We build automatic screw-driving machines, and many customers' housings now have their screws in close pairs.
We need a twin-channel screw feeding jaw chuck. It takes screws blown in through hoses, holds each one in line with its driver bit, and lets it go when the bit pushes.

1. Screws: M2 pan head to JIS B 1111, head 3.5 mm wide and 1.3 mm high, 6 to 12 mm long, oiled or dry.
2. Two channels 10 mm apart, each driving 30 screws a minute. One must be able to drive while the other holds its screw.
3. The screw's tip must arrive within 0.6 mm of the hole's centre.
4. Walls 5 mm high stand 8 mm from the hole centres, on both sides of the pair. The chuck must work between them.
5. Host: 3 mm bits pushing with up to 40 N, and 6 x 4 mm polyurethane feed hoses 3 m long. Air is at 5 bar, with an adjustable throttle.
6. Mounting: a groove 20 H7 wide, 15 mm long and 4 mm deep, its floor 9 mm below the bits' axes and running on to 20 mm. Two M4 bolts sit on the centre line, 6 and 16 mm from the groove's rear end.
7. Size without hoses, in any working position: 65 mm long, 55 mm wide, 22 mm thick. Mass: 160 g at most.
8. It must survive a 150 N sideways knock at its working end, a 100 N push by hand on anything that sticks out, and a 45 N tug on a hose.
9. Indoor use; the compressed air may carry a trace of moisture.
10. A worn holding part must be changeable on the machine with hand keys, leaving the other channel assembled.
11. 200 a year, at a cost to make of about 450 euros.
12. The maker is a toolroom with printing, erosion, sheet-metal, welding, turning, grinding and milling. Casting, moulding, heat treatment, springs and standard parts can be bought in.

---

**Two screws 10 mm apart**

The pitch settles most of the layout. Two single chucks side by side get 10 mm of width each. A jaw wide enough to carry a 5 mm funnel needs a slot of about 7 mm, which leaves walls of 1.5 mm and no room for pin ends between the chucks. So I use one body with two slots in each broad face and a 3 mm web between them.

The jaws can't open towards each other either. I want their pivots 6 mm out from the channel, and the centre line is only 5 mm away. They open through the thickness instead, one above and one below each channel. One wide jaw across both channels would save pieces, but driving one screw would drop the other. That gives four separate jaws, all alike.

Something must close them. A small air cylinder and lever for each channel would weigh perhaps 30 g, and two would put the chuck well over 160 g. A rubber ring round each pair is cheap, but rubber relaxes with time, and the force that holds the screw would fall with it. I put a small compression spring under each jaw's tail and let the bit's push do the opening. The chuck then needs no drive, wire or sensor.

**Bringing a screw round the bend**

The hose bore is 4 mm, so the feed path is 4 mm too, with 0.5 mm to spare round the head. Each feed tube comes in from behind at an angle, and a bore in the body runs on from it to meet the bit channel at X = 37.5, measured from the rear face. That keeps the junction inside the solid body, which ends at 40.

At 20° the tube's 6 mm socket would cut into the side of the mounting tang. At 30°, with the same tube, the chuck would be about 59 mm wide. I take 22.5°, which gives 49.3 mm. With its shank on the inner corner, roughly 17 mm of screw can bridge this bend, and an M2 x 12 is 13.3 mm long.

The slot floors lie 3 mm either side of the middle plane, so 1 mm of steel covers the 4 mm bores. The bit bores start at 3.2 mm for the 3 mm bits and widen to 4 mm only at X = 28, ahead of the spring seats. That leaves 0.6 mm under each seat, where a 4 mm bore would leave 0.2.

**Stopping the screw, then letting it through**

Each pair of jaws forms a funnel, a 4.2 mm passage, a throat of 45° a side and a shank bore of 2.1 mm, 3 mm long. The tip slides down the throat and the head stops on it. The flanks of each half bore flare by 22.5°, so the head lifts the jaws and doesn't wedge between their edges.

To pass, the 3.5 mm head must clear the edges of the split, which lie 1.14 mm from the axis. Each jaw lifts √(1.75² − 1.14²) = 1.33 mm, which is about 4.4° at 17.3 mm from the pivot. The tail lands on the slot floor at 6°.

The spring is 3 mm across, of 0.5 mm wire with six active coils, and has a rate of 6.8 N/mm. Pressed from 7.2 to 5.3 mm it gives 13 N. At 4.5 mm from the pivot that is 58 N mm per jaw. I estimate 16 N on the head to open a pair and 25 N if dry, against the bit's 40 N. Even the full 5 bar on the head is only 0.5 × 9.6 = 4.8 N, so air alone doesn't push a resting screw through. A 1 mm gap between body and jaws lets the air out.

An arriving screw is harder to hold. I estimate that the throat stops an M2 x 8 at up to 45 m/s and an M2 x 12 at up to 35 m/s. The flow must therefore stay within 30 l/min, which is 40 m/s of air in a 4 mm bore. The host's throttle alone can't ensure that: left open, it would let a screw arrive faster than the throat stops, and fly out at someone's face.

So I supply two bought in-line restrictors with each chuck, one for each channel's air line, between its valve and where the screws enter. Each has a fixed hole of 0.7 mm, or 0.385 mm². At 5 bar a hole passes at most 71 l/min per mm², so the flow is 0.385 × 71 = 27 l/min at most with the throttle wide open. That is 36 m/s of air, and in 3 m of hose I expect the screws to reach 23 to 27 m/s. The instructions forbid feeding without the restrictors. The model and its list of pieces leave them out, so they must be ordered and packed separately.

A closed pair could still rock up and down together between its springs. Each jaw has a small ground heel 7 to 9 mm ahead of the pivot, 0.02 mm clear of the slot floor, which limits this.

The nose has to fit between the walls. A jaw with its full 9 mm height carried forward would hit them at 8 mm. A cone of 27° a side reaches only 6.3 mm from the axis, 5 mm behind the tip, with the jaw fully open.

**Steel, and how to cut it**

A 150 N knock bends the jaw most at the relief behind its step: 150 × 10.3 / 24 mm³ is about 65 MPa across the channels, and about twice that through the thickness. In the second case the tail lands on the slot floor, and the pin takes 150 × 27.2 / 6.9, or about 590 N. The body's thin front cheek has a harder time. In a knock across the channels the jaw levers on it with about 280 N. At its top edge, 3.5 mm above the floor, with the last 3.5 mm of the cheek carrying it (about 3.9 mm³), that is roughly 250 MPa, and more at the thin front edge. Annealed 420 stainless yields at about 350 MPa, which leaves too little in hand, so I harden the body. Stainless also suits the damp air.

I mill the body from flat bar, harden it, and grind only the broad faces, tang, pin holes and heel lands. The slots stay as milled, and the jaws get 0.08 mm of side play.

The jaws are O1 tool steel, hardened right through because screws wear them at every cycle. Metal injection moulding is possible at 800 a year, but it needs a mould and the fits would still be ground. Against the cost aim I mill one jaw design four times over and turn its nose.

The tubes are turned from 420 bar and hardened, because a set screw presses on a 0.95 mm wall. A hand's 100 N at the end gives 100 × 23 / 15.9 = 145 MPa at the socket. An M4 set screw at 1 N m presses with about 1,250 N. At a friction of 0.15 on two sides it holds 375 N against a 45 N tug. A sleeve of 8 x 5 mm hose joins the feed hose to the tube.

Each pivot pin crosses both jaws of one face. It is 16MnCr5, case-hardened where the jaws run. An M2.5 button head screw with two washers in each end clamps it to the floors of side notches. Screws, washers and set screws are bought.

**Putting it together**

The tubes go in first, to the floor of their sockets, and the set screws lock them. Then each greased jaw takes its spring and drops into its slot. A flat finger presses two backs flush while the pin slides through, already carrying one screw and its washers. The other screw follows, and the second face repeats the first.

To change a jaw, I take out the screw on its side and draw the pin back to the web. The neighbouring jaw stays on the pin.

**Against the brief**

- Screws: missed, as long oiled ones are not yet held every time. The passages suit M2 x 6 to M2 x 12. Catching them at speed is to be tested.
- Separate channels: met. The rate of 30 a minute, and wear at that rate, are to be tested.
- Tip position: missed at worst. For an M2 x 12 with its head centred in the throat, the groove fit gives 0.15 mm, jaw play 0.15 and shank play 0.16, so 0.46 mm in all. With the head askew, the shank can lean across its 3 mm bore and give 0.05 + 0.1 × 8.3 / 3 = 0.33 instead of 0.16, so 0.63 against 0.6. The jaws need a longer shank bore or less side play before release, and then a test.
- Walls: met, 6.3 mm against 8.
- Bit push: 25 N estimated for dry screws, against 40; to be tested.
- Mounting: met, with a 20 h6 tang and two 4.5 mm holes.
- Size: met, at 56 x 49.3 x 19.4 mm with the jaws open, against 65 x 55 x 22.
- Mass: met. My opening allowance was 125 g; the pieces add up to about 137 g against 160, of which the body is 101.
- Knock: not yet shown. Hardened 420 yields above 1,000 MPa, against 250 in the cheek, but the peak at the cheek's thin front edge is still to be worked out, and the cheek made thicker if it would yield. Hand load: met, with 145 MPa in the hardened tube. Hose tug: the tube holds; the sleeve's grip is to be tested.
- Moisture: met for body and tubes. Jaws, pins, springs, lock washers and set screws need a film of oil.
- Jaw change: met, with a 1.5 mm key.
- Cost: not costed; hours and bought parts must be priced against the 450 euros before release. Four like jaws, as-milled slots and bought fasteners serve it.

One weak spot stays open: a 3 mm bit that follows its screw through the 2.1 mm bore turns against the jaws and wears them. The buyer must say how many screws a jaw has to last, or whether the bits may be slimmer at the tip; there is no answer yet.

Another also holds up the chuck's release.

A long oiled screw may now and then throw its tip between the jaws as it leaves the bend. Trials with oiled M2 x 12 screws must find a flow below 27 l/min that prevents this, at the cost of a slower feed, and the restrictors' holes must then be made smaller to suit. The model has no remedy for this yet.

design.py (build123d, millimetres) builds the pieces and their assembly, and ends with product, the parts list, where each made piece names the folder of its shop programs. Its other words: bodies: what moves as one, the first standing still; joints: a tree, each at 0 in the pose drawn; after: joints that move first; stops: copies that meet at the end of a range; springs: their two ends; order: each copy with the way it comes from, and how far; show: about six seconds of the product at work; stands: false if it is held, hung or bolted down; mounted: what a wall, door or bench holds; comes_out: pulls right out; prop: only held or worked on; part_of: the larger machine; yearly: how many are made in a year; spec: the ratings, loads, sizes and flows of such a product; tools: tool points with their payload.

FILE: design.py
"""Twin-channel jaw chuck for blow-fed M2 screws.

X runs along the driver bits from the tang's rear face, Y across the two channels, Z through the thickness.
Air blows a screw down each slanted tube into a pair of sprung jaws, whose throat stops its head.
The host's bit then pushes the head through the throat, which wedges the jaws apart.
"""
import math

from build123d import *


# Body
THICK = 18
HALF = THICK / 2
BODY_L = 40
BODY_W = 35
TANG_W = 20  # ground to h6 about the bit bores: a tongue for the host's 20 H7 groove, which sets the chuck within 0.02 and 0.15 degrees
TANG_L = 15.3
ROOT_R = 0.5  # between tang and shoulder, and round the floors of slots and notches
CORNER_R = 0.4  # the tang's rear corners
FRONT_W = 19.2
FRONT_R = 1  # the cheeks' front corners
CHEEK_R = 40  # the sides curve in from the notches to the front
BEVEL_X = 34.7  # both broad faces fall away from here to the front
BEVEL_ANGLE = 30
BEVEL_R = 2
EDGE = 0.15  # broken edges
LEAD_IN = 0.3
MOUNT_X = (6, 16)
MOUNT_D = 4.5  # ISO 273 medium clearance for the host's M4 bolts
MOUNT_SINK_D = 5.7

# Passages
PITCH = 10
CHANNELS = (PITCH / 2, -PITCH / 2)
BIT_BORE_D = 3.2  # for the host's 3 mm bits
FEED_D = 4  # the screw's head and 0.5
CHANNEL_X = 28  # the bit bore widens to the feed size here
DRILL_POINT = 140
FEED_ANGLE = 22.5
JUNCTION_X = 37.5  # tube and channel axes meet here
SOCKET_D = 6
SOCKET_DEPTH = 6.5
SET_SCREW_X = 20

# Jaw slots and pivots
SLOT_W = 7
SLOT_X = 20
FLOOR_Z = 3  # the core between the slots of the two faces holds the whole junction
PIVOT_X = 30
PIVOT_Z = 6
PIVOT_BORE_D = 3.5  # H7 in body and jaws, ground after hardening
NOTCH_W = 7
NOTCH_Y = 13.5
KEEPERS = [(side, face) for face in (1, -1) for side in (1, -1)]  # a screw in each end of each pin
SPRING_X = 25.5
SEAT_D = 3.3
SEAT_Z = 2.2

# Jaw, hardened right through: its origin lies on the channel's axis, under the pivot
JAW_PLAY = 0.08  # the slots are finished on the mill, and move 0.01 in the air quench
JAW_W = SLOT_W - JAW_PLAY
JAW_OPEN = 6  # degrees, where the tail lands on the slot's floor
JAW_PASS = 4.5  # degrees, as a screw's head passes
TAIL_L = 7.5
NOSE_L = 20.3
NOSE_ANGLE = 27  # a side
NOSE_BLEND_R = 2  # between back and nose, polished in by hand
TIP_D = 4.2
TIP_R = 0.5
JAW_EDGE = 0.3
JAW_LEAD_IN = 0.6  # round the underside, clear of the radius in the slot
NOSE_GAP = 1  # between the body's front and the jaw's step: the blow air leaves here and cannot lift the jaws
BELLY_GAP = 0.15  # the underside clears the slot's milled floor
HEEL_X, HEEL_L, HEEL_W = 7, 2, 5.5  # a ground pad over the ground front of the slot's floor
HEEL_GAP = 0.02  # +-0.01: the split faces alone stop a closing pair, and the heels keep its throat to about 0.05 of the bit's axis
RELIEF_R = 1  # at the root of the step
RELIEF_DEPTH = 0.8
POCKET_D, POCKET_Z = 3.6, 7.5  # the spring's pocket and its floor
MOUTH_D = 5  # funnel that takes the screw over from the body
FUNNEL_ANGLE = 30  # a side
PASSAGE_D = 4.2
THROAT_ANGLE = 45  # a side: a dry screw's tip slides down it into the shank bore, and its head is stopped there
FLARE = 22.5  # the half bore's flanks open by so much, so that the head lifts the jaw and cannot wedge between its edges
SHANK_BORE_D = 2.1
SHANK_BORE_L = 3

# Pivot pin: it fills both cheeks, and the keeper screws in its ends clamp it to the floors of the notches
PIN_PLAY = 0.02
PIN_D = PIVOT_BORE_D - PIN_PLAY
PIN_SHORT = 0.2  # of the floors, so that the screws can draw it tight
PIN_L = 2 * NOTCH_Y - PIN_SHORT
PIN_LEAD, PIN_LEAD_L = 0.2, 0.7  # its tapered ends draw the bores into line
PIN_THREAD_L, PIN_CORE_D, PIN_CORE_L, PIN_SINK_D = 3.8, 2.05, 4.6, 2.7  # M2.5 in each end; the wall round it has more section than the screw

# Feed tube: its origin is the end in the socket. Its hardened wall bears 3 kN; the set screw gives 2.5 kN at its full 2 N m
# The host's 6 x 4 mm PU feed hose butts on the other end, inside a sleeve of 8 x 5 mm PU hose that grips both
TUBE_PLAY = 0.1  # the set screw takes it up
TUBE_D = SOCKET_D - TUBE_PLAY
TUBE_L = 29.5
TUBE_TIP_D = 4.9  # enters the sleeve's 5 mm bore
TUBE_TAPER_L = 2.3
GROOVES_AT = (2.8, 5.2)  # from the hose end
GROOVE_W = 0.5  # the narrowest blade
GROOVE_DEPTH = 0.2
INLET_D = 4.4  # no step faces the oncoming screw

# Jaw spring: 6.8 N/mm, so 13 N and 58 N mm on the closed jaw; 16 N on the screw's head open the pair, 25 N if it is dry
SPRING_D = 3
SPRING_WIRE = 0.5
SPRING_COILS = 6
SPRING_FREE = 7.2
SPRING_FITTED = POCKET_Z - SEAT_Z

# Bought parts
SET_SCREW_D, SET_SCREW_L, SET_SCREW_KEY, SET_SCREW_POINT = 4, 5, 2, 0.45
KEEPER_D, KEEPER_PITCH, KEEPER_L, KEEPER_KEY = 2.5, 0.45, 4, 1.5
KEEPER_HEAD_D, KEEPER_HEAD_H, KEEPER_RIM, KEEPER_TOP_D = 4.7, 1.4, 0.25, 2
WASHER_BORE, WASHER_D, WASHER_T = 2.7, 5, 0.5  # under the lock washer
LOCK_BORE, LOCK_D, LOCK_T, LOCK_SPLIT = 2.6, 5.1, 0.6, 0.2

# The work: a JIS B 1111 pan screw on its way down each channel
SCREW_D, SCREW_L, SCREW_HEAD_D, SCREW_HEAD_H = 2, 8, 3.5, 1.3
SCREW_CROWN_R, SCREW_RECESS, SCREW_RECESS_W = 0.8, 2.2, 0.5
SCREW_X = 42  # under its head
SCREW_STROKE = 14
SCREW_GRAMS = 0.25


def tan(degrees):
    return math.tan(math.radians(degrees))


FEED_COS, FEED_SIN = math.cos(math.radians(FEED_ANGLE)), math.sin(math.radians(FEED_ANGLE))
SHOULDER_X = TANG_L + (BODY_W - TANG_W) / 2 * tan(FEED_ANGLE)
FEED_L = (JUNCTION_X - TANG_L) * FEED_COS + (TANG_W - PITCH) / 2 * FEED_SIN  # junction to shoulder
SET_SCREW_Y = PITCH / 2 + (JUNCTION_X - SET_SCREW_X) * tan(FEED_ANGLE)
NOTCH_X = PIVOT_X - NOTCH_W / 2
FRONT_Z = HALF - (BODY_L - BEVEL_X) * tan(BEVEL_ANGLE)
STEP_X = BODY_L + NOSE_GAP - PIVOT_X
RELIEF_X, RELIEF_Z = STEP_X - RELIEF_R, FLOOR_Z + RELIEF_DEPTH - RELIEF_R
LAND_L = TAIL_L - JAW_LEAD_IN  # the tail lands on the floor so far behind the pivot
LAND_Z = PIVOT_Z - (PIVOT_Z - FLOOR_Z) / math.cos(math.radians(JAW_OPEN)) + LAND_L * tan(JAW_OPEN)
BELLY_Z, HEEL_Z = FLOOR_Z + BELLY_GAP, FLOOR_Z + HEEL_GAP
TAIL_SLOPE = (LAND_Z - BELLY_Z) / LAND_L
POCKET_X = SPRING_X - PIVOT_X
FUNNEL_X = STEP_X + (MOUTH_D - PASSAGE_D) / 2 / tan(FUNNEL_ANGLE)
SHANK_X = NOSE_L - SHANK_BORE_L
THROAT_X = SHANK_X - (PASSAGE_D - SHANK_BORE_D) / 2 / tan(THROAT_ANGLE)
CATCH_X = SHANK_X - (SCREW_HEAD_D - SHANK_BORE_D) / 2 / tan(THROAT_ANGLE)  # the head's rim lands here
UP = (Align.CENTER, Align.CENTER, Align.MIN)
DOWN = (Align.CENTER, Align.CENTER, Align.MAX)


def underside(x):
    """Height of a jaw's underside, which rises behind the pivot."""
    return BELLY_Z - min(x, 0) * TAIL_SLOPE


def feed_plane(side, along):
    """Square to a tube's axis, so far out from its junction; z points to the hose."""
    way = Vector(-FEED_COS, side * FEED_SIN, 0)
    return Plane(Vector(JUNCTION_X, side * PITCH / 2, 0) + way * along, x_dir=(0, 0, 1), z_dir=way)


def face_plane(face, height):
    """Parallel to the upper (1) or lower (-1) broad face; z points out of it."""
    return Plane((0, 0, face * height), x_dir=(1, 0, 0), z_dir=(0, 0, face))


def notch_plane(side, face, lift=0):
    """On a pivot's axis, so far above the floor of its notch; z points out, x to the broad face."""
    return Plane((PIVOT_X, side * (NOTCH_Y + lift), face * PIVOT_Z), x_dir=(0, 0, face), z_dir=(0, side, 0))


def body_plan():
    """Tang, shoulders and cheeks, seen on a broad face."""
    with BuildSketch() as plan:
        with BuildLine():
            Polyline((TANG_L, -TANG_W / 2), (0, -TANG_W / 2), (0, TANG_W / 2), (TANG_L, TANG_W / 2))
            for side in (1, -1):
                corner = (NOTCH_X, side * BODY_W / 2)
                Polyline((TANG_L, side * TANG_W / 2), (SHOULDER_X, side * BODY_W / 2), corner)
                RadiusArc(corner, (BODY_L, side * FRONT_W / 2), side * CHEEK_R)
            Line((BODY_L, FRONT_W / 2), (BODY_L, -FRONT_W / 2))
        make_face()
        fillet(plan.vertices().group_by(Axis.X)[0], CORNER_R)
        fillet(plan.vertices().group_by(Axis.X)[-1], FRONT_R)
    return plan.sketch


def make_body():
    with BuildPart() as body:
        extrude(body_plan(), amount=HALF, both=True)
        fillet(body.edges().filter_by(Axis.Z).filter_by_position(Axis.X, TANG_L - EDGE, TANG_L + EDGE), ROOT_R)

        # Two round-ended jaw slots in each broad face
        with BuildPart(mode=Mode.SUBTRACT) as slots:
            with BuildSketch(face_plane(1, FLOOR_Z)):
                with Locations(*[(BODY_L, y) for y in CHANNELS]):
                    SlotOverall(2 * (BODY_L - SLOT_X), SLOT_W)
            extrude(amount=HALF)
            fillet(slots.edges().group_by(Axis.Z)[0], ROOT_R)
            mirror(about=Plane.XY)

        # Notches for the keeper screws
        with BuildPart(mode=Mode.SUBTRACT) as notches:
            with BuildSketch(notch_plane(1, 1)):
                SlotCenterPoint((HALF / 2, 0), (0, 0), NOTCH_W)
            extrude(amount=BODY_W / 2 - NOTCH_Y)
            fillet(notches.edges().group_by(Axis.Y)[0], ROOT_R)
            mirror(about=Plane.XY)
            mirror(about=Plane.XZ)

        # Broken edges round both broad faces
        levels = body.edges().filter_by(Plane.XY).group_by(Axis.Z)
        chamfer(levels[0] + levels[-1], EDGE)

        # Bevelled front of cheeks and web
        with BuildSketch(Plane.XZ):
            with BuildLine():
                FilletPolyline((PIVOT_X, HALF), (BEVEL_X, HALF), (BODY_L, FRONT_Z), radius=BEVEL_R)
                Polyline((BODY_L, FRONT_Z), (BODY_L, THICK), (PIVOT_X, THICK), (PIVOT_X, HALF))
            make_face()
            mirror(about=Plane.XZ)
        extrude(amount=BODY_W, both=True, mode=Mode.SUBTRACT)

        # Pin holes through cheeks and web
        with Locations(*[notch_plane(side, face) for side, face in KEEPERS]):
            CounterSinkHole(PIVOT_BORE_D / 2, PIVOT_BORE_D / 2 + LEAD_IN, NOTCH_Y, 90)

        # Spring seats in the slots' floors
        for face in (1, -1):
            with Locations(face_plane(face, FLOOR_Z)), Locations(*[(SPRING_X, y) for y in CHANNELS]):
                Cylinder(SEAT_D / 2, FLOOR_Z - SEAT_Z, align=DOWN, mode=Mode.SUBTRACT)
                Cone(SEAT_D / 2, SEAT_D / 2 + LEAD_IN, LEAD_IN, align=DOWN, mode=Mode.SUBTRACT)

        # Bit bores, which widen to the feed size ahead of the spring seats
        for y in CHANNELS:
            with BuildSketch(Plane.XY.shift_origin((0, y, 0))):
                Polygon((0, 0), (BODY_L, 0), (BODY_L, FEED_D / 2), (CHANNEL_X, FEED_D / 2),
                        (CHANNEL_X - (FEED_D - BIT_BORE_D) / 2 / tan(DRILL_POINT / 2), BIT_BORE_D / 2),
                        (LEAD_IN, BIT_BORE_D / 2), (0, BIT_BORE_D / 2 + LEAD_IN), align=None)
            revolve(axis=Axis((0, y, 0), (1, 0, 0)), mode=Mode.SUBTRACT)

        # Tube sockets and slanted feed bores
        for side in (1, -1):
            with Locations(feed_plane(side, FEED_L)):
                Cylinder(FEED_D / 2, FEED_L, align=DOWN, mode=Mode.SUBTRACT)
                Cylinder(SOCKET_D / 2, SOCKET_DEPTH, align=DOWN, mode=Mode.SUBTRACT)
                Cone(SOCKET_D / 2, SOCKET_D / 2 + LEAD_IN, LEAD_IN, align=DOWN, mode=Mode.SUBTRACT)
            with Locations(feed_plane(side, FEED_L - SOCKET_DEPTH)):
                Cone(FEED_D / 2, INLET_D / 2, (INLET_D - FEED_D) / 2, align=DOWN, mode=Mode.SUBTRACT)

        # M4 threads over the sockets, and the mounting holes
        with Locations(*[(SET_SCREW_X, side * SET_SCREW_Y, HALF) for side in (1, -1)]):
            CounterSinkHole(SET_SCREW_D / 2, SET_SCREW_D / 2 + EDGE, HALF, 90)
        for face in (1, -1):
            with Locations(face_plane(face, HALF)), Locations(*[(x, 0) for x in MOUNT_X]):
                CounterSinkHole(MOUNT_D / 2, MOUNT_SINK_D / 2, HALF, 90)
    return body.part


def half_bore(x, d):
    """Section of a jaw's passage at x: an arc between two flared flanks, which run out past the split face."""
    sin, cos = math.sin(math.radians(FLARE)), math.cos(math.radians(FLARE))
    y, z, foot = d / 2 * cos, d / 2 * sin, d / 2 / cos + LEAD_IN * tan(FLARE)
    with BuildSketch(Plane.YZ.offset(x)) as section:
        with BuildLine():
            ThreePointArc((y, z), (0, d / 2), (-y, z))
            Polyline((-y, z), (-foot, -LEAD_IN), (foot, -LEAD_IN), (y, z))
        make_face()
    return section.sketch


def make_jaw():
    with BuildPart() as jaw:
        # Side view: sloped tail, belly, and the step down to the split face
        with BuildSketch(Plane.XZ):
            Polygon((-TAIL_L - 1, underside(-TAIL_L - 1)), (0, BELLY_Z), (RELIEF_X, BELLY_Z), (STEP_X, RELIEF_Z),
                    (STEP_X, 0), (NOSE_L, 0), (NOSE_L, HALF), (-TAIL_L - 1, HALF), align=None)
            with Locations((RELIEF_X, RELIEF_Z)):
                Circle(RELIEF_R, mode=Mode.SUBTRACT)
        extrude(amount=JAW_W / 2, both=True)

        # Round tail, a lead-in round the underside, and the heel
        with BuildSketch():
            with Locations((NOSE_L, 0)):
                SlotOverall(2 * (NOSE_L + TAIL_L), JAW_W)
        extrude(amount=HALF, mode=Mode.INTERSECT)
        slope = jaw.faces().filter_by(GeomType.PLANE).sort_by(Axis.X)[0]
        chamfer(slope.edges().sort_by(Axis.X)[:-1], JAW_LEAD_IN)
        with Locations((HEEL_X + HEEL_L / 2, 0, HEEL_Z)):
            Box(HEEL_L, HEEL_W, BELLY_Z - HEEL_Z, align=UP)

        # Conical nose, rounded at the tip and blended into the back, and the back's broken edge
        with BuildSketch() as nose:
            Polygon((NOSE_L, 0), (NOSE_L + 1, 0), (NOSE_L + 1, THICK), (0, THICK),
                    (0, TIP_D / 2 + NOSE_L * tan(NOSE_ANGLE)), (NOSE_L, TIP_D / 2), align=None)
            fillet(nose.vertices().sort_by_distance((NOSE_L, TIP_D / 2, 0))[0], TIP_R)
        chamfer(jaw.edges().group_by(Axis.Z)[-1].sort_by(Axis.X)[:-1], JAW_EDGE)
        revolve(nose.sketch, axis=Axis.X, mode=Mode.SUBTRACT)
        fillet(jaw.faces().sort_by(Axis.Z)[-1].edges().sort_by(Axis.X)[-1], NOSE_BLEND_R)

        # Half of the funnel, head passage, throat and shank bore
        stations = (STEP_X, MOUTH_D), (FUNNEL_X, PASSAGE_D), (THROAT_X, PASSAGE_D), (SHANK_X, SHANK_BORE_D), (NOSE_L, SHANK_BORE_D)
        loft([half_bore(x, d) for x, d in stations], ruled=True, mode=Mode.SUBTRACT)

        # Spring pocket and pivot bore
        with Locations(Plane((POCKET_X, 0, FLOOR_Z), z_dir=(0, 0, -1))):
            CounterSinkHole(POCKET_D / 2, POCKET_D / 2 + LEAD_IN + underside(POCKET_X) - FLOOR_Z, POCKET_Z - FLOOR_Z, 90)
        fillet(jaw.edges().filter_by(GeomType.CIRCLE).sort_by_distance((POCKET_X, 0, POCKET_Z))[0], ROOT_R)
        with Locations(*[Plane((0, side * JAW_W / 2, PIVOT_Z), z_dir=(0, side, 0)) for side in (1, -1)]):
            CounterSinkHole(PIVOT_BORE_D / 2, PIVOT_BORE_D / 2 + LEAD_IN, JAW_W / 2, 90)
    return jaw.part


def make_feed_tube():
    with BuildPart() as tube:
        with BuildSketch(Plane.XZ):
            Polygon((FEED_D / 2, 0), (TUBE_D / 2 - LEAD_IN, 0), (TUBE_D / 2, LEAD_IN), (TUBE_D / 2, TUBE_L - TUBE_TAPER_L),
                    (TUBE_TIP_D / 2, TUBE_L), (INLET_D / 2, TUBE_L),
                    (FEED_D / 2, TUBE_L - (INLET_D - FEED_D) / 2 / tan(FUNNEL_ANGLE)), align=None)
            with Locations(*[(TUBE_D / 2, TUBE_L - at) for at in GROOVES_AT]):  # they grip the sleeve
                Rectangle(2 * GROOVE_DEPTH, GROOVE_W, mode=Mode.SUBTRACT)
        revolve(axis=Axis.Z)
    return tube.part


def make_jaw_spring():
    with BuildPart() as spring:
        with BuildSketch():
            Circle(SPRING_D / 2)
            Circle(SPRING_D / 2 - SPRING_WIRE, mode=Mode.SUBTRACT)
        extrude(amount=SPRING_FITTED)
    return spring.part


def make_pivot_pin():
    with BuildPart() as pin:
        with BuildSketch(Plane.XZ):
            Polygon((0, 0), (PIN_D / 2 - PIN_LEAD, 0), (PIN_D / 2, PIN_LEAD_L), (PIN_D / 2, PIN_L - PIN_LEAD_L),
                    (PIN_D / 2 - PIN_LEAD, PIN_L), (0, PIN_L), align=None)
        revolve(axis=Axis.Z)
        with Locations(face_plane(1, PIN_L), face_plane(-1, 0)):
            CounterSinkHole(KEEPER_D / 2, PIN_SINK_D / 2, PIN_THREAD_L, 90)
            Hole(PIN_CORE_D / 2, PIN_CORE_L)
    return pin.part


def make_set_screw():
    with BuildPart() as screw:
        Cylinder(SET_SCREW_D / 2, SET_SCREW_L, align=DOWN)
        chamfer(screw.edges().filter_by(GeomType.CIRCLE), SET_SCREW_POINT)
        with BuildSketch():
            RegularPolygon(SET_SCREW_KEY / 2, 6, major_radius=False)
        extrude(amount=-SET_SCREW_KEY, mode=Mode.SUBTRACT)
    return screw.part


def make_keeper_screw():
    with BuildPart() as screw:
        with BuildSketch(Plane.XZ):
            with BuildLine():
                Polyline((KEEPER_TOP_D / 2, KEEPER_HEAD_H), (0, KEEPER_HEAD_H), (0, -KEEPER_L), (KEEPER_D / 2, -KEEPER_L),
                         (KEEPER_D / 2, 0), (KEEPER_HEAD_D / 2, 0), (KEEPER_HEAD_D / 2, KEEPER_RIM))
                RadiusArc((KEEPER_TOP_D / 2, KEEPER_HEAD_H), (KEEPER_HEAD_D / 2, KEEPER_RIM), KEEPER_D)
            make_face()
        revolve(axis=Axis.Z)
        chamfer(screw.edges().sort_by(Axis.Z)[0], LEAD_IN)
        with BuildSketch(Plane.XY.offset(KEEPER_HEAD_H)):
            RegularPolygon(KEEPER_KEY / 2, 6, major_radius=False)
        extrude(amount=KEEPER_RIM - KEEPER_HEAD_H, mode=Mode.SUBTRACT)
    return screw.part


def make_washer():
    with BuildPart() as washer:
        Cylinder(WASHER_D / 2, WASHER_T, align=UP)
        Hole(WASHER_BORE / 2)
    return washer.part


def make_lock_washer():
    with BuildPart() as washer:
        Cylinder(LOCK_D / 2, LOCK_T, align=UP)
        Hole(LOCK_BORE / 2)
        with Locations(Location((-LOCK_D / 2, 0, LOCK_T / 2), (30, 0, 0))):  # the slanting split
            Box(LOCK_D / 2 + LOCK_T, LOCK_SPLIT, 4 * LOCK_T, mode=Mode.SUBTRACT)
    return washer.part


def make_fed_screw():
    with BuildPart() as screw:
        Cylinder(SCREW_HEAD_D / 2, SCREW_HEAD_H, align=UP)
        fillet(screw.edges().sort_by(Axis.Z)[-1], SCREW_CROWN_R)
        Cylinder(SCREW_D / 2, SCREW_L, align=DOWN)
        chamfer(screw.edges().sort_by(Axis.Z)[0], LEAD_IN)
        with BuildSketch(Plane.XY.offset(SCREW_HEAD_H)):
            Rectangle(SCREW_RECESS, SCREW_RECESS_W)
            Rectangle(SCREW_RECESS_W, SCREW_RECESS)
        extrude(amount=-SCREW_CROWN_R, mode=Mode.SUBTRACT)
    return screw.part


# The lower broad face is at z = 0, and channel A is on the +Y side; the lower face repeats the upper one
MID = Pos(0, 0, HALF)
JAWS = [(f"{channel} {level}", y, face) for channel, y in zip("AB", CHANNELS) for level, face in (("upper", 1), ("lower", -1))]

if __name__ == "__main__":
    body, jaw, tube, spring = make_body(), make_jaw(), make_feed_tube(), make_jaw_spring()
    pin, set_screw, keeper = make_pivot_pin(), make_set_screw(), make_keeper_screw()
    washer, lock_washer, fed_screw = make_washer(), make_lock_washer(), make_fed_screw()
    assembly = Compound(children=[
        MID * body,  # Body-1
        *[MID * Pos(PIVOT_X, y) * face_plane(face, 0).location * jaw for _, y, face in JAWS],  # Jaw
        *[MID * Pos(SPRING_X, y) * face_plane(face, SEAT_Z).location * spring for _, y, face in JAWS],  # Jaw spring
        *[MID * Location((PIVOT_X, NOTCH_Y, face * PIVOT_Z), (90, 0, 0)) * pin for face in (1, -1)],  # Pivot pin
        *[MID * notch_plane(side, face).location * washer for side, face in KEEPERS],  # Washer
        *[MID * notch_plane(side, face, WASHER_T).location * lock_washer for side, face in KEEPERS],  # Lock washer
        *[MID * notch_plane(side, face, WASHER_T + LOCK_T).location * keeper for side, face in KEEPERS],  # Keeper screw
        *[MID * feed_plane(side, FEED_L - SOCKET_DEPTH).location * tube for side in (1, -1)],  # Feed tube
        *[MID * Pos(SET_SCREW_X, side * SET_SCREW_Y, TUBE_D / 2 + SET_SCREW_L) * set_screw for side in (1, -1)],  # Set screw
        *[MID * Location((SCREW_X, y, 0), (0, -90, 0)) * fed_screw for y in CHANNELS],  # Fed screw
    ])


def keeper_steps(side, face):
    """A keeper screw takes its washers; it is tightened to 0.3 N m."""
    n = KEEPERS.index((side, face)) + 1
    return [{"put": [f"Keeper screw-{n}"]}, *[{"put": [f"{ring}-{n}"], "from": [0, -side, 0], "travel": 5} for ring in ("Lock washer", "Washer")]]


def face_steps(face):
    """Jaws, springs, pin and keeper screws of one broad face."""
    jaws = [n for n, (_, _, f) in enumerate(JAWS, 1) if f == face]
    pin, steps = jaws[0], []
    for n in jaws:  # bore and pocket are greased, which also keeps the spring in the jaw while that is laid in
        steps += [{"group": f"sprung jaw {n}", "steps": [{"put": [f"Jaw-{n}"]}, {"put": [f"Jaw spring-{n}"], "from": [0, 0, -face], "travel": 8}]},
                  {"put": [f"@sprung jaw {n}"], "from": [0, 0, face], "travel": 12}]
    # One flat finger presses both backs flush with the body, and the pin goes in until its washer lands; drawn back to the web, it frees one jaw only
    return [*steps,
            {"group": f"pin {pin}", "steps": [*keeper_steps(1, face), {"put": [f"Pivot pin-{pin}"], "from": [0, -1, 0], "travel": 5}]},
            {"put": [f"@pin {pin}"], "from": [0, 1, 0], "travel": 32},
            {"group": f"keeper {pin}", "steps": keeper_steps(-1, face)},
            {"put": [f"@keeper {pin}"], "from": [0, -1, 0], "travel": 8}]


def hose_end(side):
    """Just inside a tube's mouth."""
    return list((MID * feed_plane(side, FEED_L - SOCKET_DEPTH + TUBE_L - LEAD_IN).location).position)


def opened(channel, angle):
    return {f"jaw {channel} {level}": angle for level in ("upper", "lower")}


def cycle(channel):
    """A screw is blown to the throat, its head wedges the jaws open and passes, and the springs close them."""
    feed, caught = f"feed {channel}", PIVOT_X + CATCH_X - SCREW_X
    return [{"move": {feed: caught}, "seconds": 0.5},
            {"move": {feed: caught + SHANK_X - CATCH_X, **opened(channel, JAW_PASS)}, "seconds": 0.9},
            {"move": {feed: SCREW_STROKE}, "seconds": 1.2},
            {"move": opened(channel, 0), "seconds": 0.4}]


# The chuck is passive: bits, feed air, sensors and stop circuit are the host's, so it has no drive, cable or board.
product = {
    "name": "Twin-channel jaw chuck for blow-fed screws",
    "yearly": 200,
    "part_of": "automatic screw-driving machine",
    "stands": False,
    "mounted": ["Body-1"],
    "pieces": {
        "Body": {"folder": "body", "material": "stainless steel 420", "finish": "ground steel"},
        "Jaw": {"folder": "jaw", "material": "tool steel O1", "finish": "ground steel"},
        "Feed tube": {"folder": "feed_tube", "material": "stainless steel 420", "finish": "stainless steel"},
        "Jaw spring": {"folder": "jaw_spring", "material": "spring steel", "finish": "steel"},
        "Pivot pin": {"folder": "pivot_pin", "material": "case-hardening steel 16MnCr5", "finish": "ground steel"},
        "Washer": {"bought": "plain washer M2.5, ISO 7092, 2.7 x 5 x 0.5", "material": "stainless steel",
                   "finish": "stainless steel", "grams": 0.05},
        "Lock washer": {"bought": "spring lock washer M2.5, DIN 127 B, 2.6 x 5.1 x 0.6", "material": "spring steel",
                        "finish": "blackened steel", "grams": 0.07},
        "Keeper screw": {"bought": f"ISO7380 M{KEEPER_D}x{KEEPER_L}", "finish": "stainless steel"},
        "Set screw": {"bought": f"ISO4026 M{SET_SCREW_D}x{SET_SCREW_L}", "finish": "blackened steel"},
        "Fed screw": {"bought": "pan head screw M2 x 8, JIS B 1111", "material": "steel", "finish": "zinc steel",
                      "grams": SCREW_GRAMS, "prop": True},
    },
    "bodies": {
        "body": ["Body-1"],
        **{f"jaw {name}": [f"Jaw-{n}"] for n, (name, _, _) in enumerate(JAWS, 1)},
        **{f"screw {channel}": [f"Fed screw-{n}"] for n, channel in enumerate("AB", 1)},
    },
    "joints": [
        *[{"name": f"jaw {name}", "type": "hinge", "on": "body", "moves": f"jaw {name}",
           "at": [PIVOT_X, y, HALF + face * PIVOT_Z], "axis": [0, -face, 0], "range": [0, JAW_OPEN]} for name, y, face in JAWS],
        *[{"name": f"feed {channel}", "type": "slide", "on": "body", "moves": f"screw {channel}",
           "at": [SCREW_X, y, HALF], "axis": [1, 0, 0], "range": [0, SCREW_STROKE], "comes_out": True,
           "after": opened(channel, JAW_OPEN)}
          for channel, y in zip("AB", CHANNELS)],
    ],
    "stops": [{"joint": f"jaw {name}", "at": angle, "between": [f"Jaw-{n}", other]}
              for n, (name, _, face) in enumerate(JAWS, 1) for angle, other in ((0, f"Jaw-{n + face}"), (JAW_OPEN, "Body-1"))],
    "springs": [{"copy": f"Jaw spring-{n}", "from": ["body", [SPRING_X, y, HALF + face * SEAT_Z]],
                 "to": [f"jaw {name}", [SPRING_X, y, HALF + face * POCKET_Z]]} for n, (name, y, face) in enumerate(JAWS, 1)],
    "tools": [{"on": "Body-1", "at": [PIVOT_X + NOSE_L, y, HALF], "payload_kg": SCREW_GRAMS / 1000} for y in CHANNELS],
    "order": [
        {"put": ["Body-1"]},
        *[{"put": [f"Feed tube-{n}"], "from": [-FEED_COS, side * FEED_SIN, 0], "travel": 10} for n, side in ((1, 1), (2, -1))],
        {"put": ["Set screw-1", "Set screw-2"], "from": [0, 0, 1], "travel": 8},  # at 1 N m, with threadlocker
        *face_steps(1),
        {"put": ["Fed screw-1", "Fed screw-2"], "from": [0, 0, -1], "travel": 12},
        *face_steps(-1),
    ],
    "show": [*cycle("A"), *cycle("B")],
    "spec": {
        "grams": 125,
        "loads": [
            {"on": "Jaw-1", "newtons": 40, "way": [1, 0, 0], "at": [PIVOT_X + SHANK_X, PITCH / 2, HALF + SHANK_BORE_D / 2]},  # a bit's full thrust
            {"on": "Jaw-3", "newtons": 150, "way": [0, 1, 0], "at": [PIVOT_X + NOSE_L, -PITCH / 2, HALF + TIP_D / 2]},  # a knock on the nose
            {"on": "Feed tube-1", "newtons": 100, "way": [0, 0, -1], "at": hose_end(1)},  # a hand
            {"on": "Feed tube-2", "newtons": 45, "way": [-FEED_COS, -FEED_SIN, 0], "at": hose_end(-1)},  # a tug on the hose
        ],
        # 5 bar is the host's supply, and the chuck itself is open to the air
        "flows": [{"of": "air", "bar": 5, "bore": SCREW_HEAD_D, "in": hose_end(side), "out": [BODY_L - LEAD_IN, side * PITCH / 2, HALF]}
                  for side in (1, -1)],
    },
}
